**Kick-off: battery-powered flat rail cart, 5 t**

Factories that move dies, castings and machines between bays want a low cart on rails that leaves no cable or live rail on the floor. An operator walks beside it. We expect to sell 60 a year, and the cart should cost us no more than 9,000 euro to build.

**Load.** 5 t, on a pallet of 1200 x 1000 mm or larger, or on four equally loaded feet. A foot may stand anywhere at least 100 mm in from the deck's edge. The load's centre lies within 200 mm of the deck's middle. Some customers bolt down a fixture with four M12 bolts on a 450 mm square.

**Size.** Deck 2000 mm along the track and 1600 mm wide, its top no more than 550 mm over the rails. Nothing may stand more than 100 mm beyond either end of the deck. Empty mass at most 1200 kg; a crane sets the cart on its track.

**Track.** Gauge 1200 mm, 30 kg/m rail with a 60 mm head, slopes up to 2%. Keep 30 mm clear over rail level between the rails. Scrap 15 mm thick or more must be pushed off the rails before a wheel meets it.

**Driving.** 15 to 30 m/min with full load, by pendant or radio, only one of them live at a time. It stops by itself at the track's ends. Four hours' driving on a charge at a mean 900 W. The system is 48 V, to suit the chargers on site.

**Safety and service.** A stop button at each end, and a full-load stop within 0.5 m. No single short in the stop wiring may defeat a stop. A dead cart must be towable with its load on. The drive must come out with the wheels in place. The site is indoors, with dust and metal chips.

**Means.** We cut, bend, weld, machine and paint in house, including frames of this size. Outside firms supply castings, forgings, gears, mouldings, heat treatment, plating and circuit boards.

## Design

**1. What the numbers ask**

I size for 6.2 t: the load plus a cart at its mass limit. With 1.5% rolling resistance and a 2% slope, the pull is 6200 x 9.81 x 0.035 = 2.1 kN. One foot carries 5000 x 9.81 / 4 = 12.3 kN. With the load 200 mm off centre toward a corner, the worst wheel carries about 21 kN.

Heights in the drawing start at a workshop floor on which the wheel flanges stand. Rail level is 20 mm above it.

**2. A thin ribbed deck, not a thick plate**

A plain 20 mm deck spanning 1118 mm between the wheel girders is the simple answer. With 5 t in the middle, a strip as wide as the span would sag by up to 9 mm (FL³/48EI). It also adds 300 kg of plate and saves only about 80 kg of beams and ribs, which takes the cart past 1200 kg.

So the deck is 8 mm S235 on four 140 mm channels, two 8 x 140 mm long ribs and short ribs between them. The widest open panel is 318 mm. A foot in its middle gives FL/8 over a strip as wide as the span, or 144 MPa. Local peaks are estimated at 180 MPa, still to be tested.

**3. Wheels inside box girders**

Each girder has two 6 mm webs 140 mm apart, with the wheels between them. Every wheel is carried on both sides, so its load hardly twists the girder. The 250 mm tread is set by the gearbox, whose case reaches 87 mm below the axle: 125 - 87 leaves 38 mm over rail level.

Each wheel runs on its own axle in two 22212 spherical roller bearings at about 11 kN each. Bending on the 65 mm wheel seat is 21 kN x 190 mm / 4 over its section modulus, or 37 MPa before the keyway. One bearing of each axle is located and the other floats 2 mm each way.

The cast housings sit in saddles that open downward. The frame rests on them, and the bolts hold them in and take the wheels' side forces. A wheel set drops out whole.

**4. One motor for two wheels**

A geared motor at each wheel would need no cross shaft, but it doubles motors, reducers and controllers, which the cost aim can't bear. One solid axle through both girders would put four bearings in one line and trap the gearbox between the wheels.

I use one 48 V, 1.5 kW DC motor and a 60:1 shaft-mounted reducer on the right wheel's axle. A floating shaft with two gear couplings drives the left wheel and takes up frame bending.

- **Speed:** 1500 / 60 = 25 rpm, or 19.6 m/min.
- **Pull:** 9.5 N m x 60 x 0.93 = 530 N m, or 4.2 kN at the tread against 2.1 kN needed.
- **Peak:** the controller holds the axle to 900 N m. The reducer is rated at 1200 and the couplings at 1400. With all of it going to one wheel, a 45 mm shaft end sees 50 MPa before its keyway.
- **Grip:** with the load 200 mm toward the idle wheels, the driven pair carries about 2390 kg. At a friction of 0.12 it grips with 2.8 kN, which is enough.

The motor lies beside the axle. Standing above it, motor and reducer would reach 457 mm over the rails and leave 85 mm for ribs and cables, even with the deck at its height limit. A torque arm, 230 mm from axle to pin, takes 900 / 0.23 = 3.9 kN through a rubber bush into two ribs.

**5. Stopping, and towing a dead cart**

A spring-applied 10 N m brake on the motor's tail gives 600 N m at the axle, or 4.8 kN, so grip sets the limit. Down a 2% slope with the worst load position, 2.8 - 1.2 = 1.6 kN stops 6.2 t from 0.33 m/s in about 0.21 m, plus the brake's reaction.

A twist-lock handle outside the left girder releases the brake by wire rope for towing. A switch on the release opens the stop chain's supply channel, so the cart can't be driven in that state unless a short bridges the switch. A second contact, in the return channel, must cure that; it isn't in the model yet.

Each end has a 20 mm thick eye, to which a rigid bar is pinned from above. The bar, with its fork and 16 mm pin, comes with the cart. It is hitched before the brake is released, as a 2% slope outpulls 1.5% rolling resistance. The control box takes the middle of its end, so the eyes are welded in line with a girder's inner web, 562 mm to the side. There a 2.1 kN pull turns the cart with 1.2 kN m, which the wheel flanges, 1400 mm apart, hold with about 0.9 kN.

All stop buttons lie in series in two channels, one in the relay coils' supply and one in their return. A key picks pendant or radio. Two inductive switches stop the cart at steel flags, which must be fixed near the track's ends.

**6. Batteries under a flush hatch**

Four 12 V, 130 Ah lead-acid blocks make 6.2 kWh. With 75% usable, they last 5.2 h at 900 W when new, and 4.2 h when worn to 80%. Blocks of 100 Ah would last 4 h only while new. Lithium would be lighter, but its price works against the cost aim. Lead leaves about 55 kg under the mass limit, into which the idle wheels' brakes must still fit.

The blocks stand between the axles and lift out through the deck; at 41 kg each, that takes two people or a hoist. They are 283 mm high, so their tray hangs low, and its tie rods end 44 mm over rail level. Three ribs stiffen the hatch. It lies on two 50 mm square tubes and two 20 x 50 mm flats. If a whole foot stood on one flat, 12.3 kN x 366 mm / 4 gives 135 MPa. The fixture's four 13 mm holes lie right of the hatch, clear of the ribs.

**7. Controls behind the buffers**

A control box on the outside of the end plate would stand over 200 mm beyond the deck. Sunk through the plate, its door and buttons stay behind the polyurethane buffers, which end 89.5 mm beyond the deck. The buffers sit in line with the girders.

Cables cross the drive axle on a sheet bridge, tied to its slots, and pass the beams in grommets. The leads to the far stop and charging socket end in a junction box.

**8. Making 60 a year**

- **Frame:** laser-cut S235 plate and sawn sections, welded. This needs no tooling, which suits the volume and the cost aim.
- **Wheel pads:** welded on with machining stock. All eight are then faced, bored and tapped in one clamping, because welding would pull finished seats out of line.
- **Wheels:** cast 42CrMo4, turned and hardened. Cutting each from a solid 62 kg disc would waste steel.
- **Housings and caps:** sand-cast ductile iron, then turned and drilled.
- **Axles:** 42CrMo4, turned and ground.
- **Control box:** 1.5 mm DC01, bent, welded and powder coated.
- **Bought:** motor, brake, reducer, couplings, bearings, seals, batteries, buffers and switchgear.

**9. Assembly and service**

1. Weld the frame on the upturned deck, machine the pads, then paint.
2. Build four wheel sets on the bench, drop them into their saddles and bolt them.
3. Fit reducer, torque arm and motor with its brake, then the line shaft.
4. Turn the cart over. Fit control box, wiring and door.
5. Lower in the batteries, clamp them, and close the hatch.

For service, the line shaft drops out once its coupling bolts are removed. One end screw then frees the coupling half, and motor and reducer follow with the wheels still in place.

**10. Check against the brief**

| Target | Verdict |
|---|---|
| 5 t, any allowed foot position | To be tested, also over the end plate's window; 180 MPa estimated against 235 MPa yield |
| Fixture, four M12 on 450 mm | Missed: the holes fit, but their square is centred 298 mm from the deck's middle, and a load centred on it breaks the 200 mm limit; it must move to about 165 mm right of the middle, and the deck with its welded ribs and outriggers be checked again |
| Deck 2000 x 1600 mm | Met |
| Top at most 550 mm over rails | Met, 480 mm |
| At most 100 mm beyond the deck | Met, 89.5 mm with the control box's door shut; open for service, it swings out further |
| Empty mass 1200 kg | About 1145 kg, summed from the parts; to be weighed |
| Crane lifting | Four M16 sockets; to be load-tested |
| Gauge and rail | Met, 5 mm flange play a side |
| 30 mm clear between rails | Met, 38 mm at the reducer |
| Clear 15 mm scrap | Sweeps end 12 mm over the rail; to be tested |
| 15 to 30 m/min, 2% slope | Met by calculation, 19.6 m/min |
| Stop within 0.5 m | About 0.21 m plus reaction; to be tested |
| Pendant or radio, stop at track ends | Wired for both; pendant, transmitter and track flags are still to be bought or made; to be tested |
| Four hours at 900 W, 48 V | By calculation 5.2 h when new and 4.2 h when worn to 80%, if the blocks give their 130 Ah at about 19 A and 75% of it is usable, which their maker must confirm; to be tested |
| Stop at each end, one short harmless | Met by layout for the stop buttons, to be tested; missed for the track-end switches, which have one channel each; a positive-opening mechanical switch, struck by a track ramp only on overrun, must open both channels of the stop chain through its own lead, and backing off be worked out; missed too for the brake's release switch, which needs its second contact |
| Towing with load | Brake can be released, and each end has an eye for a rigid bar, hitched before release; the bar, with its fork and pin, is still to be drawn and made; to be tested |
| Drive removal | Met, downward, with the cart lifted or over a pit |
| Dust and metal chips | Lip-sealed bearings, gasketed box; the motor is IP54, as IP44 would keep out chips over 1 mm but not fine dust; up a 2% slope it gives 4.8 of its rated 9.5 N m, which eases its heating; to be tested |
| 9,000 euro | Not costed; served by one motor, lead-acid blocks and untooled plate work |

Weak spots, and what cures them:

- Only one axle drives and brakes, so oily rails lengthen the stop. Each idle wheel needs a spring-applied brake, whose hand release must open the stop chain too; its torque, cost and room over the rails are to be worked out.
- No self-monitoring safety relay is fitted. A stop contact bridged by a short shows only at the daily lamp check. Fit one, and find it room in the box.

Next:

1. Work out and draw the five changes still open: the idle wheels' brakes, the track-end overrun switch, the release switch's second contact, the safety relay and the fixture holes' new place. The model that follows has none of them yet.
2. Release waits for all five: brakes and stop wiring guard people, and the holes alter the deck.
3. Sum the mass again, and the cost for the first time.

design.py (build123d, millimetres) builds the pieces and their assembly, and ends with product, the parts list, where each made piece names the folder of its shop programs. Its other words: bodies: what moves as one, the first standing still; joins: how the copies of a body hold; joints: a tree, each at 0 in the pose drawn; after: joints that move first; holds_by: the pair that keeps a setting, or hand, or load; stops: copies that meet at the end of a range; loops: pins that close a linkage; couples: gears, screws, belts and cables; rolls: how it runs on the floor; cables: drawn only; order: each copy with the way it comes from, and how far; show: about six seconds of the product at work; along: threaded on before the wire is fixed; carries: the load of its use; yearly: how many are made in a year; spec: the ratings, loads, sizes and flows of such a product; aside: pushed off its place meanwhile; drives: what moves each axis; tools: tool points with their payload; unit: two parts of one bought reducer or screw; tolerances: datums, sizes and fits that matter, by piece. Part 1 of 4:

FILE: design.py
"""Battery rail transfer cart: 5 t on a 2000 x 1600 deck, 1200 gauge, 48 V, one driven axle."""

import math

from build123d import *


# ---------------------------------------------------------------- deck and ends
DECK_L, DECK_W, DECK_Z, DECK_T = 2000, 1600, 500, 8
UNDER = DECK_Z - DECK_T
PLATE_T = 6                                         # end plates, webs, ribs and hangers
HATCH_W, HATCH_L, HATCH_X, HATCH_Y = 435, 800, -326, 32
HATCH_GAP, HATCH_R = 1.5, 3
HATCH_SCREW_X, HATCH_SCREW_Y, HATCH_SINK_D = HATCH_W / 2 - 14, 312, 13.5     # for ISO 10642 M6
HATCH_RIB_H, HATCH_RIBS_Y = 60, (-200, 0, 200)
FIXTURE_D, FIXTURE_PITCH, FIXTURE_X, FIXTURE_Y = 13, 450, 282, -96
LIFT_X, LIFT_Y, LIFT_THREAD, LIFT_PLUG_L = 642, 970, 16, 25     # plugged sockets for swivel eye bolts
END_Y = DECK_L / 2 - 3                              # outer face of each end plate
INSIDE_Y = END_Y - PLATE_T
END_W, END_H, END_UPRIGHT, END_FOOT_W = 1590, 345, 145, 1495
SLOT_L, SLOT_H, SLOT_Z = 640, 115, 305
WINDOW_W, WINDOW_H = 402, 260
STAR_R, STAR_X, STAR_Z = 54, 418, 285
BUFFER_D, BUFFER_L, BUFFER_Z, BUFFER_STUD = 100, 90, 256, 16
BUFFER_GROOVES, BUFFER_GROOVE_W, BUFFER_GROOVE_DEPTH = (25, 63), 20, 8
BUFFER_PIMPLES = ((6, 20), (12, 39))                # count and radius of each ring
TAPE_H, TAPE_T, TAPE_Z = 50, 0.3, 464               # its printed stripes are left off
TOWING_R, TOWING_REACH, TOWING_D, TOWING_Z = 22, 30, 17, 360        # eyes for a 16 mm pin, well behind the buffers' ends

# ---------------------------------------------------------------- frame
GIRDER_X, GIRDER_GAP, GIRDER_Z = 635, 140, 80       # behind the buffers
BAY_X = GIRDER_X - GIRDER_GAP / 2 - PLATE_T         # inner face of each girder
WELD_LAND = 8
SOLE_L, DRAIN_PITCH = 1100, 500
DIAPHRAGMS_Y = (-858, -542, 0, 542, 858)            # one on each side of each wheel
NOSE_L = 110
THICK_T, SEAT_H = 20, 110                           # wheel pads and buffer seats
BEAM_H, BEAM_W, BEAM_T = 140, 58, 6                 # channel 14a
BEAM_COPE, BEAM_ROOT = 14, 10                       # what a rib leaves free for its flanges, 12.1 at the root, and their R9.5
BEAM_INNER_Y, BEAM_OUTER_Y = 480, 820               # their backs
WAY_D, WAY_Z = 25, UNDER - BEAM_H / 2               # cable ways
MINUS_WAY_X, PLUS_WAY_X, LIMIT_WAY_X = -190, HATCH_X, -490
FAR_WAYS_X = STOP_WAY_X, CHARGE_WAY_X = 0, 130      # a way for each lead to the far end, both well aside of the fixture holes
RIB_H, RIB_T, BAY_RIB_X = BEAM_H, 8, 260            # RIB_T: long ribs and torque ribs
LEDGE_W, LEDGE_T, LEDGE_R, LEDGE_LAP = 50, 5, 10, 12             # the hatch's seat: square tube along it, flat bar across
WELL_W = 2 * (BAY_X + HATCH_X)                      # battery well, from the left girder to the first rib
LEDGE_L, SHORT_LEDGE_L = 2 * BEAM_INNER_Y, WELL_W - 2 * LEDGE_W
SHORT_LEDGE_Y = HATCH_L / 2 - LEDGE_LAP + THICK_T / 2
RIB_X = HATCH_X + WELL_W / 2 + RIB_T / 2
CROSS_RIB_L = (BAY_X - RIB_X - 1.5 * RIB_T) / 2
CROSS_RIBS_X = [RIB_X + (k + 0.5) * (CROSS_RIB_L + RIB_T) for k in range(2)]
OVERHANG = END_W / 2 - BAY_X - GIRDER_GAP - 2 * PLATE_T
OUTRIGGERS_Y = (-720, -360, 0, 360, 720)
SWEEP_W, SWEEP_LAP, SWEEP_L, SWEEP_BEND = 96, 50, 64, 30        # rail sweeps; a wheel drops out past them
SWEEP_X, SWEEP_Z = GIRDER_X + 16, 89                # beside the flange, and down to 12 over the rail
DUCT_W, DUCT_LIP, DUCT_Y, DUCT_Z = 140, 25, -660, 300           # cable bridge over the drive axle
DUCT_TIES_X, DUCT_TIE_Y, DUCT_SLOT = range(-500, 301, 100), 45, (16, 5)
RELEASE_Z, RELEASE_D, RELEASE_PULL = 265, 16, 16    # pull handle of the brake, in the left girder

# ---------------------------------------------------------------- wheel sets
GAUGE, RAIL_PLAY, AXLE_Y = 1200, 5, 700             # for 30 kg/m rail with a 60 mm head
TREAD_D, TREAD_W, FLANGE_D = 250, 90, 290
AXLE_Z = FLANGE_D / 2                               # the cart stands on its flanges
# Places along an axle are measured outward from the middle of its girder.
HUB_END, HUB_D, RIM_BORE, DISC_AT, DISC_T = 60, 104, 206, -5, 26
GAUGE_FACE = GAUGE / 2 - RAIL_PLAY - GIRDER_X
WHEEL_BORE, WHEEL_PRESS = 65, 0.08
JOURNAL_D, BEARING_D, BEARING_W, BEARING_PRESS = 60, 110, 28, 0.02      # 22212 spherical roller bearing
RACE_R = 50
# The hub seal's lip faces the wheel: grease from the nipple passes through the bearing, lifts the lip and drops beside the rail.
COLLAR_D, SEAL_D, SEAL_W = 72, 100, 10              # lip seal 72 x 100 x 10
SEAL_LEAD, SEAL_LEAD_L = 1, 3                       # the cone over which that lip slides on
PAD_AT = GIRDER_GAP / 2 + PLATE_T
PAD_L, PAD_ABOVE, SADDLE_D, SADDLE_PLAY = 330, 115, 140, 0.08
SADDLE_THROAT, SADDLE_FLARE = 15, 4                 # how far under the axle its flanks run straight, and how far they open from there
FACE_STOCK, SADDLE_STOCK = 5, 4                     # cut from the pads after welding; the frame holds 3 either way
FACED_L, FACED_ABOVE, FACED_R = 260, 90, 40         # the milled seat of a housing's flange, open below
FOOT_AT = PAD_AT + THICK_T                          # where a housing's flange bears
FOOT_L, FOOT_H, FOOT_T, FOOT_R, FOOT_DRAFT = 240, 158, 16, 25, 1.5
FOOT_BOLT, FOOT_BOLT_X, FOOT_BOLT_Y = 16, 95, 40
HOUSING_FROM, HOUSING_TO, HOUSING_LIP = 64, 129, 3
SHOULDER_AT, FLOAT, END_PLAY = 79, 2, 0.2           # one bearing of each axle is located by two rings; the others float 2 each way
BEARING_AT = SHOULDER_AT + FLOAT
SEAT_END = BEARING_AT + BEARING_W + FLOAT + END_PLAY
CAP_D, CAP_T, CAP_HOLLOW, CAP_PCD, CAP_SCREW = 148, 10, 98, 128, 8
CAP_THREAD_L, CAP_DRILL_L = 18, 22
NIPPLE_AT, NIPPLE_D = 43, 6
NUT_D, NUT_W, NUT_PITCH, RELIEF_W, RELIEF_D = 80, 16, 2, 4, 57          # GUK lock nut, M60 x 2
CAP_SEAL_D, CAP_SEAL_W, NECK_D, NECK_END = 72, 8, 55, 245               # lip seal 55 x 72 x 8
STUB_D, STUB_L, STUB_PRESS, STUB_SLIP, SLIP = 45, 67, 0.04, 0.02, 0.04  # ground: the line shaft's stubs press, those of the axles slide
END_SCREW, END_SCREW_L, END_THREAD_L, END_DRILL_L = 12, 35, 26, 32      # in each axle's stub; the same thread takes a draw bolt
END_WASHER_D, END_WASHER_T, END_SINK_D = 56, 12, 27                     # for ISO 10642 M12
# DIN 6885 keys: width, height, length, depth in the shaft, depth in the hub
WHEEL_KEY, COUPLING_KEY, REDUCER_KEY = (18, 11, 100, 7, 4.4), (14, 9, 56, 5.5, 3.8), (14, 9, 140, 5.5, 3.8)
MOTOR_KEY, BRAKE_KEY = (8, 7, 36, 4, 3.3), (6, 6, 14, 3.5, 2.8)

# ---------------------------------------------------------------- drive
# The reducer sits on the right wheel's axle. A floating line shaft drives the left wheel through two crowned gear couplings,
# which take 1 degree and 2 mm of end float each, and so whatever the frame bends under load.
COUPLING_D, COUPLING_T, COUPLING_HUB, COUPLING_GAP = 145, 12, 70, 3
COUPLING_L, RECESS_H = STUB_L + COUPLING_GAP, END_WASHER_T + 2
RIGID_L = STUB_L + 1 + RECESS_H                     # its hub stands 1 over the stub, so that the end washer clamps it to the shoulder
SLEEVE_D, SLEEVE_L, MESH_D, MESH_AT = 98, 52, 84, (22, 38)
COUPLING_PCD, COUPLING_BOLTS, FIT_BOLT, FIT_D, FIT_SHANK, FIT_L = 122, 6, 8, 9, 22, 38      # DIN 609 fit bolts in reamed holes
HOLLOW_L, HOLLOW_D, CASE_W, CASE_WALL, CASE_R, CASE_NOSE_R = 170, 65, 150, 7, 87, 80
SEAT_D, SEAT_FROM = 50, 160                         # the reducer's seat, measured inward from the middle of the girder
SEAT_TO = SEAT_FROM + HOLLOW_L + 1
REDUCER_X = GIRDER_X - SEAT_FROM - HOLLOW_L / 2
STUBS_AT = (NECK_END, SEAT_TO)                      # shoulders of the left and the right coupling
COUPLINGS_X = (STUBS_AT[0] + RIGID_L - GIRDER_X, GIRDER_X - STUBS_AT[1] - RIGID_L)          # the faces where two halves meet
LINE_D, LINE_X, LINE_HALF = 50, sum(COUPLINGS_X) / 2, (COUPLINGS_X[1] - COUPLINGS_X[0]) / 2
LINE_END, LINE_SHOULDER = LINE_HALF - COUPLING_GAP, LINE_HALF - COUPLING_L
# Stages from the axle to the motor: pitch radius of wheel and pinion, and the span of their faces.
STAGES = ((75, 25, 13, 63), (64, 16, -23, 8), (60, 12, -52, -28))
SHAFTS_AT = [sum(wheel + pinion for wheel, pinion, _, _ in STAGES[:k]) for k in range(4)]
RATIO = math.prod(wheel / pinion for wheel, pinion, _, _ in STAGES)
COUNTER_D, INPUT_D, ADAPTER_L = 23, 40, 40
MOTOR_AT = -CASE_W / 2 - ADAPTER_L
MOTOR_D, MOTOR_L, MOTOR_FLANGE, MOTOR_FLANGE_T, MOTOR_PILOT, MOTOR_BOLT_AT = 140, 264, 150, 14, 110, 62
MOTOR_SHAFT_D, MOTOR_SHAFT_L, MOTOR_TAIL_D, ARMATURE_D = 24, 50, 20, 94
MOTOR_NM, MOTOR_RPM = 9.5, 1500
TERMINAL_Y, TERMINAL_X, TERMINALS_AT = 92, -55, (-22, -48, -76)         # glands of brake, M2 and M1
MOTOR_Y = SHAFTS_AT[3] - AXLE_Y
# The motor gets no current until a switch on the brake's armature plate says that it has lifted.
BRAKE_NM, BRAKE_D, BRAKE_L, BRAKE_PCD = 10, 110, 50, 96
BRAKE_LEAD = Vector(-25, 64, -43)                   # where its lead enters the cover of its two switches
LEVER_AT, LEVER_T, LEVER_PIN, LEVER_L = -22, 6, 6, RELEASE_Z - AXLE_Z
LEVER_SWING = math.degrees(RELEASE_PULL / LEVER_L)
ARM_T, ARM_AT = 12, 165
ARM_BOLT_Y, ARM_BOLT_PITCH, ARM_EYE_Y, ARM_EYE_R = 100, 70, 160, 32
BUSH_D, BUSH_L, BUSH_PIN, BUSH_CHAMFER = 40, 32, 16, 1
ARM_X = REDUCER_X - CASE_W / 2 - ARM_T / 2
EAR_R = 25

# ---------------------------------------------------------------- batteries and limit switches
CELL_L, CELL_W, CELL_H, CELLS = 341, 173, 283, 4     # each size within 2
POST_X, POST_D, POST_H, GRIP_X = 135, 22, 18, 80
BOOT_D, BOOT_REACH, LEAD_Z = 30, 32, 11             # LEAD_Z: a lead's axis over the block
POWER_D = 9                                         # 16 mm2
TRAY_T, TRAY_H, TRAY_Z, MAT_T = 3, 60, 87, 5
POCKET_L, POCKET_W = CELL_L + 6, CELL_W + 4
CELL_PITCH = POCKET_W + TRAY_T
TRAY_W, TRAY_L = POCKET_L + 2 * TRAY_T, CELLS * CELL_PITCH + TRAY_T
STRAP_W, STRAP_Y, STRAP_R, STRAP_LEGS = 80, 350, 10, (100, 343)
CELL_Z = TRAY_Z + TRAY_T + MAT_T
CLAMP_W, CLAMP_L, CLAMP_Z = 80, 770, CELL_Z + CELL_H
TIE_D, TIE_L, TIE_Y = 8, 338, 373
FUSE_Y, FUSE_L, FUSE_SCREWS = 130, 120, ((0, -52), (0, 52))
BRACKET_L, BRACKET_H, BRACKET_W, BRACKET_Y, BRACKET_Z = 115, 60, 50, -430, 105
SENSOR_D, SENSOR_HOLE, SENSOR_L, SENSOR_Z, SENSORS_AT = 18, 18.5, 75, 65, (48, 90)

# ---------------------------------------------------------------- control box; x right, y up, z out of the door
SHEET_T = 1.5
DOOR_W, DOOR_H, DOOR_DEPTH, DOOR_Y, BOX_Z = 395, 245, 15, -1015, 300
WASHER_T = 1                                        # under the door, on the upper hinge lug
BOX_W, BOX_H, BOX_DEPTH, BOX_LIP = 387, DOOR_H - 2 * (SHEET_T + WASHER_T), 170, 20
BOX_Y = -BEAM_OUTER_Y - PLATE_T
GASKET_T, GASKET_W, GASKET_SQUEEZE = 5, 12, 1.5
RIM_Z = BOX_Y - DOOR_Y - SHEET_T - GASKET_T + GASKET_SQUEEZE
RIM_X, RIM_Y = (BOX_W - SHEET_T) / 2 - BOX_LIP, (BOX_H - SHEET_T) / 2 - BOX_LIP
HINGE_IN, HINGE_D, HINGE_HOLE, HINGE_LUG_R, DOOR_SWING = 7.5, 5, 5.3, 5.5, 100
HINGE_X, HINGE_Z = HINGE_IN - DOOR_W / 2, BOX_Y - DOOR_Y - HINGE_IN
HINGE_NOTCH, CLIP_T, CLIP_GROOVE = 4.5, 0.6, 3.2
STAY_T, STAY_W, STAY_LUG_W, STAY_REACH, STAY_GRIP = 3, 14, 80, 25, 6.4  # door stay
STAY_Y = RIM_Y - SHEET_T / 2 - STAY_GRIP + 0.1      # its underside
STAY_PIVOT, STAY_GUIDE = Vector(-80, BOX_Y - DOOR_Y - SHEET_T - STAY_REACH), Vector(-20, RIM_Z - 2 - STAY_REACH)        # x and z of its pins
BOX_SCREW_X, BOX_SCREWS_Y = 164, (-65, 35)
HANGER_W, HANGER_TOP, HANGER_L = 40, 480, 260
SWITCH_D, SWITCH_HOLE = 22, 22.3                    # 22 mm panel devices
METER_W, METER_H, METER_AT, METER_CUT = 61, 33, (-128, 71), (58.5, 28.5)
KNOB_AT, DIAL_D, DIAL_T, KNOB_H, KNOB_SWING, POT_PEG = (-121, 0), 40, 0.6, 17, 300, 10
STOP_AT, STOP_D, STOP_H, STOP_STROKE, STOP_BACK = (0, 8), 36, 30, 4, 44
LATCH_AT, LATCH_W, LATCH_L, LATCH_T, LATCH_DROP = (140, 18), 30, 93, 5, 22
CAM_L, CAM_T = 45, 4
CAM_Z = BOX_DEPTH - SHEET_T - (BOX_Y - DOOR_Y)      # the cam bears behind the lip
# Devices on the side walls: height and distance from the back.
BEACON_AT, BEACON_D, BEACON_BASE, BEACON_LENS, BEACON_SCREWS = (-38, 72), 70, 76, 72, ((0, 26), (-22.5, -13), (22.5, -13))
RECEIVER_AT, RECEIVER_H, RECEIVER_W, RECEIVER_BASE, RECEIVER_LID = (10, 94), 160, 90, 42, 20
RECEIVER_SCREWS, RECEIVER_LEAD, RECEIVER_NOTCH = ((-30, -65), (30, -65), (-30, 65), (30, 65)), (25, 40), 30
PENDANT_AT, KEY_AT, SPIGOT_D = (-20, 146), (40, 126), 12                # the key is turned through the slot
PENDANT_H, KEY_BACK, SOCKET_CAP = 14, 40, 2
CHARGE_AT, CHARGE_D, CHARGE_H, CHARGE_BACK = (-CHARGE_WAY_X, BOX_Z + STOP_AT[1]), 36, 18, 40        # in the far end plate
JUNCTION_W, JUNCTION_H, JUNCTION_DEPTH, JUNCTION_WALL, JUNCTION_LID = 220, 120, 77, 2.5, 3          # round the terminals of that socket and the far stop
JUNCTION_X, JUNCTION_Z, JUNCTION_GLAND, JUNCTION_SCREW_IN = sum(FAR_WAYS_X) / 2, 294, 25, 9         # low enough for a driver to pass under the cross beam
GLAND_D, GLAND_Y = 16, -98
GLANDS_X = {"limit ahead": -142, "limit astern": -114, "far end": -86, "charge": -58, "plus": -30, "minus": 72, "M1": 102, "M2": 132, "brake": 162}

# ---------------------------------------------------------------- mounting panel
PANEL_W, PANEL_H, PANEL_T, PANEL_Y, STANDOFF_L = 312, 172, 4, 10, 10
PANEL_SCREWS = [(x, y) for x in (-150, 150) for y in (-80, 80)]
STANDOFF_D = {3: 4.2, 4: 7.1}
FOOT_PLATE = 4                                      # feet of the devices
CONTROLLER_AT, CONTROLLER_SCREWS = (87, 2), ((-30, -64), (30, -64), (-30, 64), (30, 64))
CONTROLLER_STUDS, CONTROLLER_PLUGS = (-45, -15, 15, 45), (-35, 0, 35)
CONTACTOR_AT, CONTACTOR_SCREWS = (2, -5), ((-15, -36), (15, 36))
STUD_Y, TAP_LUG_L, TAP_LUGS_Z = 15, 20, (76, 89)    # the contactor's live stud also carries the ring lugs of the charge and the control lead
CONVERTER_AT, CONVERTER_SCREWS = (-28, 67), ((-38, 0), (38, 0))
RESISTOR_AT, RESISTOR_SCREWS = (-8, -72), ((-27, 0), (27, 0))
RAIL_AT, RAIL_L, RAIL_H, RAIL_SCREWS = (-48, -15), 56, 7.5, ((-15, 0), (15, 0))
BREAKER_W, BREAKER_H = 17.8, 80
CONTROL_BREAKER_X, CHARGE_BREAKER_X, MAIN_BREAKER_X = (RAIL_AT[0] + 18 * k for k in (-1, 0, 1))
BOARD_AT, BOARD_W, BOARD_L, BOARD_T, BOARD_R = (-116, 0), 72, 140, 1.6, 2
BOARD_SCREWS = [(x, y) for x in (-31, 31) for y in (-65, 17, 65)]
SOCKETS = {"supply": (17, 61), "limits": (-12, -63), "far end": (10, -63), "beacon": (-29, -51), "pendant": (-29, -30), "door stop": (-29, -3),
           "key": (-12, 28), "brake": (29, -48), "controller": (29, -26), "contactor": (29, -1), "radio": (29, 37)}
PANEL_TAPS = [(at[0] + x, at[1] + y) for at, holes in ((CONTROLLER_AT, CONTROLLER_SCREWS), (CONTACTOR_AT, CONTACTOR_SCREWS), (CONVERTER_AT, CONVERTER_SCREWS),
                                                         (RESISTOR_AT, RESISTOR_SCREWS), (RAIL_AT, RAIL_SCREWS)) for x, y in holes]
BOARD_POSTS = [(BOARD_AT[0] + x, BOARD_AT[1] + y) for x, y in BOARD_SCREWS]

CLEARANCE = {3: 3.4, 4: 4.5, 5: 5.5, 6: 6.6, 8: 9, 10: 11, 12: 13.5, 16: 17.5}
ON, HUNG = (Align.CENTER, Align.CENTER, Align.MIN), (Align.CENTER, Align.CENTER, Align.MAX)
TOP_EDGE = (Align.CENTER, Align.MAX)


# ================================================================ sketches that several pieces use
def outline(points, plane=Plane.XY):
    """A closed outline; a third number rounds that corner."""
    with BuildSketch(plane) as sketch:
        Polygon(*[p[:2] for p in points], align=None)
        for x, y, radius in (p for p in points if len(p) == 3):
            fillet(sketch.vertices().sort_by_distance((x, y, 0))[0], radius)
    return sketch.sketch


def half_section(points):
    """Radius and height of a round piece, to revolve about Z."""
    return outline(points, Plane.XZ)


def strip(points, thickness, radius, plane):
    """The section of bent sheet along a centre line, with one inside radius."""
    with BuildSketch(plane) as sketch:
        with BuildLine():
            FilletPolyline(*points, radius=radius + thickness / 2)
        trace(line_width=thickness)
    return sketch.sketch


def shaft_keyway(key, diameter, middle):
    """The floor of a round-ended keyway on the +X side of a shaft along Z."""
    with BuildSketch(Plane.YZ.offset(diameter / 2 - key[3])) as sketch:
        with Locations((0, middle)):
            SlotOverall(key[2], key[0], rotation=90)
    return sketch.sketch


def hub_keyway(key, diameter):
    """The section of a keyway on the +X side of a bore along Z."""
    with BuildSketch() as sketch:
        Rectangle(diameter / 2 + key[4], key[0], align=(Align.MIN, Align.CENTER))
    return sketch.sketch


def belt(radius, far_radius, distance):
    """Two circles on the X axis and the tangents between them."""
    lean = math.asin((radius - far_radius) / distance)
    near, far = (radius * math.sin(lean), radius * math.cos(lean)), (distance + far_radius * math.sin(lean), far_radius * math.cos(lean))
    with BuildSketch() as sketch:
        with BuildLine():
            Line(near, far)
            ThreePointArc(far, (distance + far_radius, 0), (far[0], -far[1]))
            Line((far[0], -far[1]), (near[0], -near[1]))
            ThreePointArc((near[0], -near[1]), (-radius, 0), near)
        make_face()
    return sketch.sketch


def end_outline():
    """What both end plates share; the origin is the middle of the top edge."""
    side = [(END_W / 2, 0), (END_W / 2, -END_UPRIGHT), (END_FOOT_W / 2, -END_H, 3)]
    valley = STAR_R * math.sin(math.radians(18)) / math.sin(math.radians(54))
    star = [Vector(0, valley if k % 2 else STAR_R).rotate(Axis.Z, 36 * k) for k in range(10)]
    blank = outline([(-x, *rest) for x, *rest in side] + side[::-1])
    with BuildSketch() as sketch:
        add(blank)
        with Locations((-STAR_X, STAR_Z - UNDER), (STAR_X, STAR_Z - UNDER)):
            Polygon(*star, align=None, mode=Mode.SUBTRACT)
        with Locations((-GIRDER_X, BUFFER_Z - UNDER), (GIRDER_X, BUFFER_Z - UNDER)):
            Circle(CLEARANCE[BUFFER_STUD] / 2 + 1, mode=Mode.SUBTRACT)
    return sketch.sketch


def on_circle(diameter, count, start=45):
    return [(diameter / 2 * math.cos(a), diameter / 2 * math.sin(a)) for a in (math.radians(start + 360 * k / count) for k in range(count))]


def corners(x, y):
    return [(-x, -y), (x, -y), (x, y), (-x, y)]


# ================================================================ deck and ends
def make_deck():
    with BuildPart() as deck:
        with BuildSketch():
            RectangleRounded(DECK_W, DECK_L, 2)
            with Locations((HATCH_X, HATCH_Y)):
                RectangleRounded(HATCH_W + 2 * HATCH_GAP, HATCH_L + 2 * HATCH_GAP, HATCH_R + HATCH_GAP, mode=Mode.SUBTRACT)
            with Locations((FIXTURE_X, FIXTURE_Y)), GridLocations(FIXTURE_PITCH, FIXTURE_PITCH, 2, 2):
                Circle(FIXTURE_D / 2, mode=Mode.SUBTRACT)
            with Locations(*corners(LIFT_X, LIFT_Y)):
                Circle(LIFT_THREAD / 2 + 0.3, mode=Mode.SUBTRACT)
        extrude(amount=DECK_T)
    return deck.part


def make_hatch():
    """It lies flush on its ledges, and is lifted with a hand magnet."""
    with BuildPart() as hatch:
        with BuildSketch():
            RectangleRounded(HATCH_W, HATCH_L, HATCH_R)
        extrude(amount=DECK_T)
        with Locations((0, 0, DECK_T)), Locations(*corners(HATCH_SCREW_X, HATCH_SCREW_Y)):
            CounterSinkHole(CLEARANCE[6] / 2, HATCH_SINK_D / 2, counter_sink_angle=90)
    return hatch.part


def make_hatch_rib():
    """Three of them carry one foot of a 5 t load across the well."""
    half = SHORT_LEDGE_L / 2 - PLATE_T
    side = [(half, 0), (half, -HATCH_RIB_H / 3), (half / 2, -HATCH_RIB_H)]
    with BuildPart() as rib:
        extrude(outline([(-x, y) for x, y in side] + side[::-1]), PLATE_T, dir=(0, 0, 1))
    return rib.part


def make_control_end_plate():
    with BuildPart() as plate:
        extrude(end_outline(), PLATE_T, dir=(0, 0, 1))
        with BuildSketch():
            with Locations((0, SLOT_Z - UNDER)):
                SlotOverall(SLOT_L, SLOT_H)
            with Locations((0, BOX_Z - UNDER)):
                RectangleRounded(WINDOW_W, WINDOW_H, 3)
        extrude(amount=PLATE_T, mode=Mode.SUBTRACT)
    return plate.part


def make_far_end_plate():
    """As the control end, with buffers and tape, and a stop button and the charging socket where that has the box"""
    with BuildPart() as plate:
        extrude(end_outline(), PLATE_T, dir=(0, 0, 1))
        with Locations((0, BOX_Z + STOP_AT[1] - UNDER)):
            Hole(SWITCH_HOLE / 2)
        with Locations((CHARGE_AT[0], CHARGE_AT[1] - UNDER)):
            Hole(CHARGE_D / 2 + 0.25)
    return plate.part


def make_towing_eye():
    """It stands out from an end plate in line with a girder's inner web; the origin is the middle of its welded edge."""
    with BuildPart() as eye:
        with BuildSketch():
            Rectangle(2 * TOWING_R, TOWING_REACH, align=TOP_EDGE)
            with Locations((0, -TOWING_REACH)):
                Circle(TOWING_R)
                Circle(TOWING_D / 2, mode=Mode.SUBTRACT)
        extrude(amount=THICK_T)
    return eye.part


# ================================================================ frame
NOSE_FROM, NOSE_TO = Vector(AXLE_Y + PAD_L / 2, GIRDER_Z), Vector(INSIDE_Y, UNDER - END_H)
NOSE_SLOPE = math.degrees(math.atan2(NOSE_TO.Y - NOSE_FROM.Y, NOSE_TO.X - NOSE_FROM.X))


def make_girder_web():
    side = [(INSIDE_Y, 0), (INSIDE_Y, -END_H), (NOSE_FROM.X, GIRDER_Z - UNDER)]
    with BuildPart() as web:
        extrude(outline([(-x, y) for x, y in side] + side[::-1]), PLATE_T, dir=(0, 0, 1))
        with BuildSketch():
            with Locations((-AXLE_Y, AXLE_Z - UNDER), (AXLE_Y, AXLE_Z - UNDER)):
                Circle(SADDLE_D / 2 + SADDLE_STOCK + 2)         # clear of the cutter, wherever the saddle falls
                Rectangle(SADDLE_D + 2 * (SADDLE_STOCK + 2), AXLE_Z, align=TOP_EDGE)
                with Locations(*corners(FOOT_BOLT_X, FOOT_BOLT_Y)):
                    Circle(FOOT_BOLT / 2 + SADDLE_STOCK)        # room for the tap and the bolt's tip
            with Locations((MOTOR_Y, RELEASE_Z - UNDER)):
                Circle(RELEASE_D / 2 + 1)           # the left girder takes the brake's handle here; in the right one it is a vent
        extrude(amount=PLATE_T, mode=Mode.SUBTRACT)
    return web.part


def make_girder_sole():
    with BuildPart() as sole:
        with BuildSketch():
            Rectangle(GIRDER_GAP, SOLE_L)
            with GridLocations(0, DRAIN_PITCH, 1, 2):
                Circle(6, mode=Mode.SUBTRACT)       # drains
        extrude(amount=PLATE_T)
    return sole.part


def make_nose_plate():
    with BuildPart() as plate:
        Box(GIRDER_GAP, NOSE_L, PLATE_T, align=ON)
    return plate.part


def make_diaphragm():
    height = UNDER - GIRDER_Z - WELD_LAND - PLATE_T
    with BuildPart() as plate:
        with BuildSketch() as sketch:
            Rectangle(GIRDER_GAP, height, align=TOP_EDGE)
            chamfer(sketch.vertices(), 12)
            with Locations((0, -height / 2)):
                SlotOverall(height - 100, GIRDER_GAP / 2, rotation=90, mode=Mode.SUBTRACT)
        extrude(amount=PLATE_T)
    return plate.part


PAD_JIG_HOLES = corners(PAD_L / 2 - 15, FOOT_BOLT_Y)            # for the welding jig's screws
SADDLE_FLANK = [(SADDLE_D / 2, 0), (SADDLE_D / 2, -SADDLE_THROAT), (SADDLE_D / 2 + SADDLE_FLARE, GIRDER_Z - AXLE_Z)]


def make_wheel_pad():
    """Its saddle carries a bearing housing; the origin lies on the axle. All eight are faced, bored and tapped in one set-up of the
    finished weldment, which puts the axles parallel and in one plane, and the two faces of a wheel 192 apart within 0.2."""
    mouth = outline([(-x, y) for x, y in SADDLE_FLANK] + SADDLE_FLANK[::-1])
    with BuildPart() as pad:
        with BuildSketch() as sketch:
            with Locations((0, PAD_ABOVE)):
                Rectangle(PAD_L, PAD_ABOVE + AXLE_Z - GIRDER_Z, align=TOP_EDGE)
            chamfer(sketch.vertices().group_by(Axis.Y)[-1], 40)
            Circle(SADDLE_D / 2, mode=Mode.SUBTRACT)
            add(mouth, mode=Mode.SUBTRACT)
        extrude(amount=THICK_T + FACE_STOCK)
        with BuildSketch(Plane.XY.offset(THICK_T)):
            with Locations((0, FACED_ABOVE)):
                RectangleRounded(FACED_L, FACED_ABOVE + AXLE_Z, FACED_R, align=TOP_EDGE)
        extrude(amount=FACE_STOCK, mode=Mode.SUBTRACT)
        with Locations(*corners(FOOT_BOLT_X, FOOT_BOLT_Y)):
            Hole(FOOT_BOLT / 2)
        with Locations(*PAD_JIG_HOLES):
            Hole(CLEARANCE[6] / 2)
    return pad.part


def make_buffer_seat():
    with BuildPart() as seat:
        Box(GIRDER_GAP, SEAT_H, THICK_T, align=ON)
        Hole(BUFFER_STUD / 2)
    return seat.part


LIFT_HOLE = (LIFT_X - GIRDER_X, 0)


def make_lifting_seat():
    """Under the deck, between the webs of a girder and against the end plate."""
    with BuildPart() as seat:
        Box(GIRDER_GAP, 2 * (INSIDE_Y - LIFT_Y), THICK_T, align=ON)
        with Locations(LIFT_HOLE):
            Hole(LIFT_THREAD / 2)
    return seat.part


def make_rail_sweep():
    """It hangs from the diaphragm ahead of a wheel and pushes away what lies on the rail; the origin lies in its bend, and Y points to the wheel."""
    tip = Vector(0, -SWEEP_L).rotate(Axis.Z, SWEEP_BEND)
    with BuildPart() as sweep:
        extrude(strip([(0, SWEEP_LAP), (0, 0), (tip.X, tip.Y)], PLATE_T, STRAP_R, Plane.YZ), SWEEP_W / 2, both=True)
    return sweep.part


BEAM_WAYS = sorted({way * x for x in (*FAR_WAYS_X, MINUS_WAY_X, PLUS_WAY_X, LIMIT_WAY_X) for way in (-1, 1)})


def make_cross_beam():
    """The rolled channel has sloping flanges and root radii; its walls are drawn even"""
    with BuildPart() as beam:
        with BuildSketch():
            Rectangle(BEAM_H, BEAM_W, align=(Align.CENTER, Align.MIN))
            with Locations((0, BEAM_T)):
                Rectangle(BEAM_H - 2 * BEAM_T, BEAM_W, align=(Align.CENTER, Align.MIN), mode=Mode.SUBTRACT)
        extrude(amount=BAY_X, both=True)
        with Locations(Plane.XZ), Locations(*[(0, at) for at in BEAM_WAYS]):
            Hole(WAY_D / 2)
    return beam.part


def make_long_rib():
    with BuildPart() as rib:
        with BuildSketch() as sketch:
            Rectangle(2 * BEAM_INNER_Y, RIB_H, align=TOP_EDGE)
            chamfer(sketch.vertices().group_by(Axis.Y)[-1], 12)
        extrude(amount=RIB_T)
    return rib.part


def make_cross_rib():
    with BuildPart() as rib:
        with BuildSketch() as sketch:
            Rectangle(CROSS_RIB_L, RIB_H, align=TOP_EDGE)
            chamfer(sketch.vertices().group_by(Axis.Y)[-1], 12)
            with Locations(*[(x - CROSS_RIBS_X[0], WAY_Z - UNDER) for x in FAR_WAYS_X]):
                Circle(WAY_D / 2, mode=Mode.SUBTRACT)
        extrude(amount=PLATE_T)
    return rib.part


BAY_Y, BAY_HALF = (BEAM_INNER_Y + BEAM_OUTER_Y) / 2, (BEAM_OUTER_Y - BEAM_INNER_Y) / 2
COPE_AT, TONGUE_AT = BAY_HALF - BEAM_W - WELD_LAND, BAY_HALF - BEAM_T
# One end of a rib between two channels that face each other, from the deck down: its tongue reaches the web, clear of flanges and root radii.
COPED_END = [(COPE_AT, 0), (COPE_AT, -BEAM_COPE, 4), (TONGUE_AT - BEAM_ROOT, -BEAM_COPE), (TONGUE_AT, -BEAM_COPE - BEAM_ROOT),
             (TONGUE_AT, BEAM_COPE + BEAM_ROOT - BEAM_H), (TONGUE_AT - BEAM_ROOT, BEAM_COPE - BEAM_H)]
OTHER_END = [(-x, *rest) for x, *rest in COPED_END]


def make_bay_rib():
    with BuildPart() as rib:
        extrude(outline(OTHER_END + COPED_END[::-1]), PLATE_T, dir=(0, 0, 1))
    return rib.part


def make_torque_rib():
    """A bay rib with an ear: two of them take the torque arm's pin, and lead its force in their own plane to the deck and both channels.

    They are welded in with a spacer of the bush's length bolted between them."""
    x, y, foot = ARM_AT - AXLE_Y + BAY_Y, AXLE_Z + ARM_EYE_Y - UNDER, BEAM_COPE - BEAM_H
    ear = [(x - 4 * EAR_R, foot, 30), (x - EAR_R, y - EAR_R, 20), (x + EAR_R, y - EAR_R, 20), (x + EAR_R, y + EAR_R), (COPE_AT, -BEAM_H - WELD_LAND, 4), (COPE_AT, foot, 4)]
    with BuildPart() as rib:
        extrude(outline(OTHER_END + ear + COPED_END[::-1]), RIB_T, dir=(0, 0, 1))
        with Locations((x, y)):
            Hole(CLEARANCE[BUSH_PIN] / 2)
    return rib.part


def make_outrigger():
    with BuildPart() as gusset:
        extrude(outline([(0, -10), (0, -END_UPRIGHT), (15, -END_UPRIGHT), (OVERHANG, -15), (OVERHANG, 0), (10, 0)]), PLATE_T, dir=(0, 0, 1))
    return gusset.part


LEDGE_TAP_X, LEDGE_TAPS_AT = (WELL_W - LEDGE_W) / 2 - HATCH_SCREW_X, [HATCH_Y + way * HATCH_SCREW_Y for way in (-1, 1)]


def make_long_ledge():
    """A closed section from cross beam to cross beam. The seam along its lower corner takes shear; the twist of 11 kN on its edge
    goes to its welded ends at 11 MPa. Both walls are tapped, so that one piece serves both sides, and the lower holes vent and drain it."""
    with BuildPart() as ledge:
        with BuildSketch():
            RectangleRounded(LEDGE_W, LEDGE_W, LEDGE_R)
            RectangleRounded(LEDGE_W - 2 * LEDGE_T, LEDGE_W - 2 * LEDGE_T, LEDGE_R - LEDGE_T, mode=Mode.SUBTRACT)
        extrude(amount=LEDGE_L / 2, both=True)
        with Locations(Plane.XZ), Locations(*[(LEDGE_TAP_X, at) for at in LEDGE_TAPS_AT]):
            Hole(6 / 2)
    return ledge.part


def make_short_ledge():
    """It stands on edge under the hatch's end, welded to both long ledges and to the deck. Alone it bears 8.9 kN at 98 MPa."""
    with BuildPart() as ledge:
        Box(THICK_T, LEDGE_W, SHORT_LEDGE_L)
    return ledge.part


HANGER_TAPS = [(0, BOX_Z + y - HANGER_TOP) for y in BOX_SCREWS_Y]


def make_box_hanger():
    with BuildPart() as hanger:
        with BuildSketch() as sketch:
            Rectangle(HANGER_W, HANGER_L, align=TOP_EDGE)
            fillet(sketch.vertices().group_by(Axis.Y)[0], 6)
        extrude(amount=PLATE_T)
        with Locations(*HANGER_TAPS):
            Hole(6 / 2)
    return hanger.part


DUCT_SLOTS = [(x, way * DUCT_TIE_Y) for x in DUCT_TIES_X for way in (-1, 1)]


def make_cable_bridge():
    """From girder to girder over the line shaft and its couplings; the leads lie on it and are tied to its slots. The origin lies in its top face."""
    y, mid = (DUCT_W - TRAY_T) / 2, -TRAY_T / 2
    with BuildPart() as bridge:
        extrude(strip([(-y, -DUCT_LIP), (-y, mid), (y, mid), (y, -DUCT_LIP)], TRAY_T, TRAY_T, Plane.YZ), BAY_X, both=True)
        with BuildSketch(), Locations(*DUCT_SLOTS):
            SlotOverall(*DUCT_SLOT)
        extrude(amount=-TRAY_T, mode=Mode.SUBTRACT)
    return bridge.part


def make_sensor_bracket():
    mid = PLATE_T / 2
    with BuildPart() as bracket:
        extrude(strip([(mid, BRACKET_H), (mid, mid), (BRACKET_L, mid)], PLATE_T, STRAP_R, Plane.XZ), BRACKET_W / 2, both=True)
        with Locations(*[(x, 0) for x in SENSORS_AT]):
            Hole(SENSOR_HOLE / 2)
    return bracket.part


# ================================================================ battery well
STRAP_HOLES = [(0, STRAP_Y - TIE_Y), (0, TIE_Y - STRAP_Y)]      # two, so that one strap serves both ends


def make_tray_strap():
    x, mid = (WELL_W - PLATE_T) / 2, PLATE_T / 2
    with BuildPart() as strap:
        extrude(strip([(-x, STRAP_LEGS[0]), (-x, mid), (x, mid), (x, STRAP_LEGS[1])], PLATE_T, STRAP_R, Plane.XZ), STRAP_W / 2, both=True)
        with Locations(*STRAP_HOLES):
            Hole(CLEARANCE[TIE_D] / 2)
    return strap.part


def make_battery_tray():
    x, y, mid = (TRAY_W - TRAY_T) / 2, (TRAY_L - TRAY_T) / 2, TRAY_T / 2
    with BuildPart() as tray:
        extrude(strip([(-x, TRAY_H), (-x, mid), (x, mid), (x, TRAY_H)], TRAY_T, TRAY_T, Plane.XZ), TRAY_L / 2 - 2 * TRAY_T, both=True)
        extrude(strip([(-y, TRAY_H), (-y, mid), (y, mid), (y, TRAY_H)], TRAY_T, TRAY_T, Plane.YZ), TRAY_W / 2 - 2 * TRAY_T, both=True)
    return tray.part


def make_tray_divider():
    """It parts two pockets, and keeps an air gap between their blocks."""
    with BuildPart() as divider:
        with BuildSketch() as sketch:
            Rectangle(POCKET_L, TRAY_H - TRAY_T, align=(Align.CENTER, Align.MIN))
            chamfer(sketch.vertices().group_by(Axis.Y)[0], 2 * TRAY_T)
        extrude(amount=TRAY_T)
    return divider.part


def make_battery_mat():
    with BuildPart() as mat:
        with BuildSketch():
            RectangleRounded(POCKET_L - 2 * TRAY_T - 2, POCKET_W - 2 * TRAY_T - 2, 5)
        extrude(amount=MAT_T)
    return mat.part


CLAMP_TAPS = [(x, FUSE_Y + y) for x, y in FUSE_SCREWS]


def make_battery_clamp():
    with BuildPart() as bar:
        with BuildSketch():
            RectangleRounded(CLAMP_W, CLAMP_L, 15)
        extrude(amount=DECK_T)
        with Locations((0, -TIE_Y), (0, TIE_Y)):
            Hole(CLEARANCE[TIE_D] / 2)
        with Locations(*CLAMP_TAPS):
            Hole(6 / 2)
    return bar.part


# ================================================================ wheel sets; each round piece lies along Z
WHEEL_BORE_LINE = [(WHEEL_BORE / 2 + 1, HUB_END), (WHEEL_BORE / 2, HUB_END - 1), (WHEEL_BORE / 2, 1 - HUB_END), (WHEEL_BORE / 2 + 1, -HUB_END)]
RIM_END = GAUGE_FACE + TREAD_W
WHEEL_RIM_LINE = [(FLANGE_D / 2 - 2, -HUB_END), (FLANGE_D / 2, 2 - HUB_END), (FLANGE_D / 2, GAUGE_FACE - 3, 4),
                  (TREAD_D / 2, GAUGE_FACE, 6), (TREAD_D / 2, RIM_END - 3), (TREAD_D / 2 - 3, RIM_END)]


def wheel_hollow(way):
    """The cast hollow between hub and rim on one side, from the hub outward."""
    floor, draft, rim = DISC_AT + way * DISC_T / 2, 5, RIM_END if way > 0 else -HUB_END
    return [(HUB_D / 2, way * HUB_END), (HUB_D / 2 + draft, floor, 10), (RIM_BORE / 2 - draft, floor, 10), (RIM_BORE / 2, rim)]


def make_wheel():
    with BuildPart() as wheel:
        revolve(half_section(WHEEL_BORE_LINE + wheel_hollow(-1) + WHEEL_RIM_LINE + wheel_hollow(1)[::-1]), Axis.Z)
        extrude(hub_keyway(WHEEL_KEY, WHEEL_BORE), HUB_END, both=True, mode=Mode.SUBTRACT)
    return wheel.part


def journal_line(shoulder):
    """From a bearing's shoulder outward: its seat, the thread's relief, and the thread for the lock nut."""
    seat, relief = (JOURNAL_D + BEARING_PRESS) / 2, shoulder + BEARING_W - 1
    end = shoulder + BEARING_W + NUT_W + 2
    return [(seat, relief - 1), (seat - 1, relief), (RELIEF_D / 2, relief), (RELIEF_D / 2, relief + RELIEF_W),
            (JOURNAL_D / 2, relief + RELIEF_W + 1.5), (JOURNAL_D / 2, end - 1.5), (RELIEF_D / 2, end)]


def stub_line(shoulder, diameter):
    """The seat of a coupling half, from its shoulder outward."""
    seat, end = diameter / 2, shoulder + STUB_L
    return [(seat, shoulder), (seat, end - 1), (seat - 1, end)]


def axle_line(stub_at=None):
    """An axle's outline from its inner end to its outer end. A driven one has a neck for the seal, and a stub; the longer also a seat for the reducer."""
    seat, journal, collar = (WHEEL_BORE + WHEEL_PRESS) / 2, (JOURNAL_D + BEARING_PRESS) / 2, COLLAR_D / 2
    inner = [(collar, HUB_END), (collar, BEARING_AT - SEAL_LEAD_L), (collar - SEAL_LEAD, BEARING_AT), (journal, BEARING_AT)] + journal_line(BEARING_AT)
    if stub_at:
        neck, hollow = NECK_D / 2, (SEAT_D - SLIP) / 2
        neck_end = SEAT_FROM if stub_at == SEAT_TO else stub_at
        inner += [(neck, inner[-1][1]), (neck, neck_end - 0.5), (neck - 0.5, neck_end)]
        if stub_at == SEAT_TO:
            inner += [(hollow, SEAT_FROM), (hollow, SEAT_TO - 0.5), (hollow - 0.5, SEAT_TO)]
        inner += stub_line(stub_at, STUB_D - STUB_SLIP)
    outer = [(seat, -HUB_END), (seat, HUB_END - 2), (seat - 1, HUB_END - 1), (journal, HUB_END - 1)] + journal_line(BEARING_AT)
    return [(r, -z) for r, z in inner[::-1]] + outer


def solid_section(line):
    return half_section([(0, line[0][1])] + line + [(0, line[-1][1])])


COUPLING_KEY_AT = COUPLING_L / 2 - 3                # from the shoulder
# Key, diameter and middle of each keyway.
WHEEL_KEYWAY, REDUCER_KEYWAY = (WHEEL_KEY, WHEEL_BORE, 0), (REDUCER_KEY, SEAT_D, REDUCER_X - GIRDER_X)
STUB_KEYWAYS = [(COUPLING_KEY, STUB_D, -at - COUPLING_KEY_AT) for at in STUBS_AT]
IDLE_AXLE = (axle_line(), [WHEEL_KEYWAY])
DRIVE_AXLE = (axle_line(STUBS_AT[0]), [WHEEL_KEYWAY, STUB_KEYWAYS[0]])
REDUCER_AXLE = (axle_line(STUBS_AT[1]), [WHEEL_KEYWAY, REDUCER_KEYWAY, STUB_KEYWAYS[1]])


def keyed_shaft(line, keyways):
    with BuildPart() as shaft:
        revolve(solid_section(line), Axis.Z)
        for key, diameter, middle in keyways:
            extrude(shaft_keyway(key, diameter, middle), key[1], mode=Mode.SUBTRACT)
    return shaft.part


def make_idle_axle():
    return keyed_shaft(*IDLE_AXLE)


def driven_axle(line, keyways):
    """The end of its stub is tapped for the screw that holds the coupling half."""
    with BuildPart() as axle:
        add(keyed_shaft(line, keyways))
        with Locations(Plane((0, 0, line[0][1]), z_dir=(0, 0, -1))):
            CounterSinkHole(END_SCREW / 2, END_SCREW / 2 + 0.5, END_THREAD_L, counter_sink_angle=90)
            Hole(10.2 / 2, END_DRILL_L)
    return axle.part


def make_drive_axle():
    return driven_axle(*DRIVE_AXLE)


def make_reducer_axle():
    return driven_axle(*REDUCER_AXLE)


def make_end_washer():
    """It lies sunk in a rigid coupling half and clamps it on its stub; the origin is the middle of its outer face."""
    with BuildPart() as washer:
        Cylinder(END_WASHER_D / 2, END_WASHER_T, align=HUNG)
        CounterSinkHole(CLEARANCE[END_SCREW] / 2, END_SINK_D / 2, counter_sink_angle=90)
    return washer.part


SPACER_L, SPACER_BORE, SPACER_CHAMFER = BEARING_AT - HUB_END, JOURNAL_D + 0.1, 0.8


def make_spacer():
    r = COLLAR_D / 2
    with BuildPart() as spacer:
        revolve(solid_section([(r - SEAL_LEAD, 0), (r, SEAL_LEAD_L), (r, SPACER_L - SEAL_LEAD_L), (r - SEAL_LEAD, SPACER_L)]), Axis.Z)
        Hole(SPACER_BORE / 2)
        chamfer(spacer.edges().filter_by(GeomType.CIRCLE).group_by(SortBy.RADIUS)[0], SPACER_CHAMFER)
    return spacer.part


# A housing's origin is the middle of the face that bears on its pad.
HOUSING_BACK, HOUSING_FACE = HOUSING_FROM - FOOT_AT, HOUSING_TO - FOOT_AT
SPIGOT_R = (SADDLE_D - SADDLE_PLAY) / 2
HOUSING_LINE = [(SPIGOT_R - 1, HOUSING_BACK), (SPIGOT_R, HOUSING_BACK + 1), (SPIGOT_R, 0), (CAP_D / 2, 0), (CAP_D / 2, HOUSING_FACE - 1), (CAP_D / 2 - 1, HOUSING_FACE)]
HOUSING_BORE_LINE = [(BEARING_D / 2 + 1, HOUSING_FACE), (BEARING_D / 2, HOUSING_FACE - 1), (BEARING_D / 2, SHOULDER_AT - FOOT_AT),
                     (SEAL_D / 2 + 0.8, SHOULDER_AT - FOOT_AT), (SEAL_D / 2, SHOULDER_AT - FOOT_AT - 0.8), (SEAL_D / 2, HOUSING_BACK + HOUSING_LIP),
                     (COLLAR_D / 2 + 4, HOUSING_BACK + HOUSING_LIP), (COLLAR_D / 2 + 4, HOUSING_BACK)]


def make_bearing_housing():
    with BuildPart() as housing:
        with BuildSketch():
            RectangleRounded(FOOT_L, FOOT_H, FOOT_R)
        extrude(amount=FOOT_T, taper=FOOT_DRAFT)
        revolve(solid_section(HOUSING_LINE), Axis.Z)
        revolve(solid_section(HOUSING_BORE_LINE), Axis.Z, mode=Mode.SUBTRACT)
        with Locations(*corners(FOOT_BOLT_X, FOOT_BOLT_Y)):
            Hole(CLEARANCE[FOOT_BOLT] / 2)
        with Locations((0, 0, HOUSING_FACE)), Locations(*on_circle(CAP_PCD, 4)):
            Hole(CAP_SCREW / 2, CAP_THREAD_L)
            Hole(6.8 / 2, CAP_DRILL_L)
    return housing.part


# A cap's origin is the middle of the face that bears on its housing.
CAP_SPIGOT_R, CAP_REACH = (BEARING_D - 0.1) / 2, SEAT_END - HOUSING_TO

CAP_LINE = [(CAP_SPIGOT_R - 1, CAP_REACH), (CAP_SPIGOT_R, CAP_REACH + 1), (CAP_SPIGOT_R, 0), (CAP_D / 2 - 0.5, 0), (CAP_D / 2, 0.5),
            (CAP_D / 2, CAP_T - 1.5), (CAP_D / 2 - 1.5, CAP_T)]
CAP_SEAL_AT = -1
BLIND_CAP_HOLLOW = [(CAP_HOLLOW / 2, CAP_REACH), (CAP_HOLLOW / 2 - 0.5, 2, 3), (0, 2)]
THROUGH_CAP_HOLLOW = [(CAP_HOLLOW / 2, CAP_REACH), (CAP_HOLLOW / 2, CAP_SEAL_AT), (CAP_SEAL_D / 2 + 0.5, CAP_SEAL_AT), (CAP_SEAL_D / 2, CAP_SEAL_AT + 0.5),
                      (CAP_SEAL_D / 2, CAP_SEAL_AT + CAP_SEAL_W), (NECK_D / 2 + 3, CAP_SEAL_AT + CAP_SEAL_W)]


def cap(hollow):
    with BuildPart() as cover:
        revolve(half_section(hollow[::-1] + CAP_LINE + [(hollow[-1][0], CAP_T)]), Axis.Z)
        with Locations(*on_circle(CAP_PCD, 4)):
            Hole(CLEARANCE[CAP_SCREW] / 2)
        with Locations((0, NIPPLE_AT, CAP_T)):
            Hole(NIPPLE_D / 2, CAP_T - CAP_SEAL_AT)
    return cover.part


def make_blind_cap():
    return cap(BLIND_CAP_HOLLOW)


def make_through_cap():
    return cap(THROUGH_CAP_HOLLOW)


# ================================================================ drive
LINE_HALF_LINE = [(LINE_D / 2, LINE_SHOULDER - 0.5), (LINE_D / 2 - 0.5, LINE_SHOULDER)] + stub_line(LINE_SHOULDER, STUB_D + STUB_PRESS)
LINE_SHAFT_LINE = [(r, -z) for r, z in LINE_HALF_LINE[::-1]] + LINE_HALF_LINE
LINE_KEYWAYS = [(COUPLING_KEY, STUB_D, way * (LINE_SHOULDER + COUPLING_KEY_AT)) for way in (-1, 1)]


def make_line_shaft():
    """With the couplings' bolts out it drops clear; with an end screw out, that rigid half slides off, and the reducer or a cap after it."""
    return keyed_shaft(LINE_SHAFT_LINE, LINE_KEYWAYS)


ARM_BOLTS = [(way * ARM_BOLT_PITCH / 2, ARM_BOLT_Y - ARM_EYE_Y) for way in (-1, 1)]


def make_torque_arm():
    """The origin lies on the bush."""
    x, y = ARM_BOLT_PITCH / 2 + 20, ARM_BOLT_Y - ARM_EYE_Y
    with BuildPart() as arm:
        extrude(outline([(-x, y - 20, 10), (x, y - 20, 10), (x, y + 15, 10), (ARM_EYE_R, -10, 20), (ARM_EYE_R, ARM_EYE_R, 28),
                         (-ARM_EYE_R, ARM_EYE_R, 28), (-ARM_EYE_R, -10, 20), (-x, y + 15, 10)]), ARM_T, dir=(0, 0, 1))
        Hole(BUSH_D / 2)
        chamfer(arm.edges().filter_by(GeomType.CIRCLE).filter_by(lambda e: abs(e.radius - BUSH_D / 2) < 1e-6 and e.is_closed).sort_by(Axis.Z)[-1], BUSH_CHAMFER)
        with Locations(*ARM_BOLTS):
            Hole(CLEARANCE[12] / 2)
    return arm.part


# ================================================================ control box
SHELL_H = BOX_H - 2 * SHEET_T
SHELL_SIDE = [(RIM_X, RIM_Z), (RIM_X, BOX_DEPTH - SHEET_T / 2), ((BOX_W - SHEET_T) / 2, BOX_DEPTH - SHEET_T / 2), ((BOX_W - SHEET_T) / 2, SHEET_T / 2)]
BACK_HOLES = ([(x, GLAND_Y, GLAND_D + 0.3) for x in GLANDS_X.values()] + [(x, PANEL_Y + y, STANDOFF_D[4]) for x, y in PANEL_SCREWS]
              + [(way * BOX_SCREW_X, y, CLEARANCE[6]) for way in (-1, 1) for y in BOX_SCREWS_Y])
# Height, distance from the back and diameter of each hole in a side wall.
LEFT_HOLES = ([(*BEACON_AT, SPIGOT_D + 0.5), (*PENDANT_AT, SWITCH_HOLE), (*KEY_AT, SWITCH_HOLE)]
              + [(BEACON_AT[0] + y, BEACON_AT[1] + z, CLEARANCE[4]) for z, y in BEACON_SCREWS])
RIGHT_HOLES = ([(RECEIVER_AT[0] + RECEIVER_LEAD[1], RECEIVER_AT[1] + RECEIVER_LEAD[0], SPIGOT_D + 0.5)]
               + [(RECEIVER_AT[0] + y, RECEIVER_AT[1] + z, CLEARANCE[4]) for z, y in RECEIVER_SCREWS])


def make_box_shell():
    """Back and side walls, each with a lip and the rim that meets the door's gasket."""
    with BuildPart() as shell:
        extrude(strip([(-x, z) for x, z in SHELL_SIDE] + SHELL_SIDE[::-1], SHEET_T, SHEET_T, Plane.XZ), SHELL_H / 2, both=True)
        with Locations(*[(0, way * (RIM_Y + SHEET_T / 2 + BOX_LIP / 2), BOX_DEPTH) for way in (-1, 1)]):
            Box(2 * RIM_X + 3 * SHEET_T, BOX_LIP, 2 * BOX_LIP, mode=Mode.SUBTRACT)
        for x, y, diameter in BACK_HOLES:
            with Locations((x, y)):
                Hole(diameter / 2, 2 * SHEET_T)
        for way, holes in ((-1, LEFT_HOLES), (1, RIGHT_HOLES)):
            for y, z, diameter in holes:
                with Locations(Plane.YZ.offset(way * BOX_W / 2)), Locations((y, z)):
                    Hole(diameter / 2, 2 * SHEET_T)
    return shell.part


LID_FLAT, LID_LIP_W, LID_RIM_W = BOX_DEPTH - 2 * SHEET_T, 2 * RIM_X + 3 * SHEET_T - 0.4, 2 * RIM_X - SHEET_T - 0.4
LID_SECTION = [(0, SHEET_T / 2), (BOX_DEPTH - SHEET_T / 2, SHEET_T / 2), (BOX_DEPTH - SHEET_T / 2, BOX_LIP + SHEET_T / 2), (RIM_Z, BOX_LIP + SHEET_T / 2)]


def lid_plate(hinge_x):
    """The flat part of the roof or floor with its hinge lug; y runs from the back to the door."""
    way = math.copysign(1, hinge_x)
    neck = outline([(way * BOX_W / 2, LID_FLAT), (hinge_x + way * HINGE_LUG_R, HINGE_Z), (hinge_x - way * HINGE_LUG_R, HINGE_Z), (hinge_x - way * 2 * HINGE_LUG_R, LID_FLAT)])
    with BuildSketch() as sketch:
        Rectangle(BOX_W, BOX_DEPTH, align=(Align.CENTER, Align.MIN))
        with Locations((0, BOX_DEPTH)):
            Rectangle(LID_LIP_W + 2 * SHEET_T, BOX_DEPTH - LID_FLAT, align=TOP_EDGE, mode=Mode.SUBTRACT)      # bend reliefs; the seam welds fill them
        add(neck)
        with Locations((hinge_x, HINGE_Z)):
            Circle(HINGE_LUG_R)
            Circle(HINGE_HOLE / 2, mode=Mode.SUBTRACT)
    return sketch.sketch


def lid(hinge_x):
    """Its lip lies between those of the side walls, and its rim between theirs."""
    with BuildPart() as sheet:
        extrude(lid_plate(hinge_x), SHEET_T, dir=(0, 0, 1))
        extrude(strip(LID_SECTION, SHEET_T, SHEET_T, Plane.YZ), LID_RIM_W / 2, both=True)
        extrude(strip(LID_SECTION[:2] + [(BOX_DEPTH - SHEET_T / 2, BOX_LIP - SHEET_T)], SHEET_T, SHEET_T, Plane.YZ), LID_LIP_W / 2, both=True)
    return sheet.part


def make_box_roof():
    return lid(HINGE_X)


def make_box_floor():
    return lid(-HINGE_X)


LATCH_PEG_D = 10
DOOR_HOLES = [(*STOP_AT, SWITCH_HOLE), (*LATCH_AT, SWITCH_HOLE), (LATCH_AT[0], LATCH_AT[1] - 2 * LATCH_DROP, LATCH_PEG_D + 0.3),
              (*KNOB_AT, 8.3), (KNOB_AT[0], KNOB_AT[1] - POT_PEG, 3)]
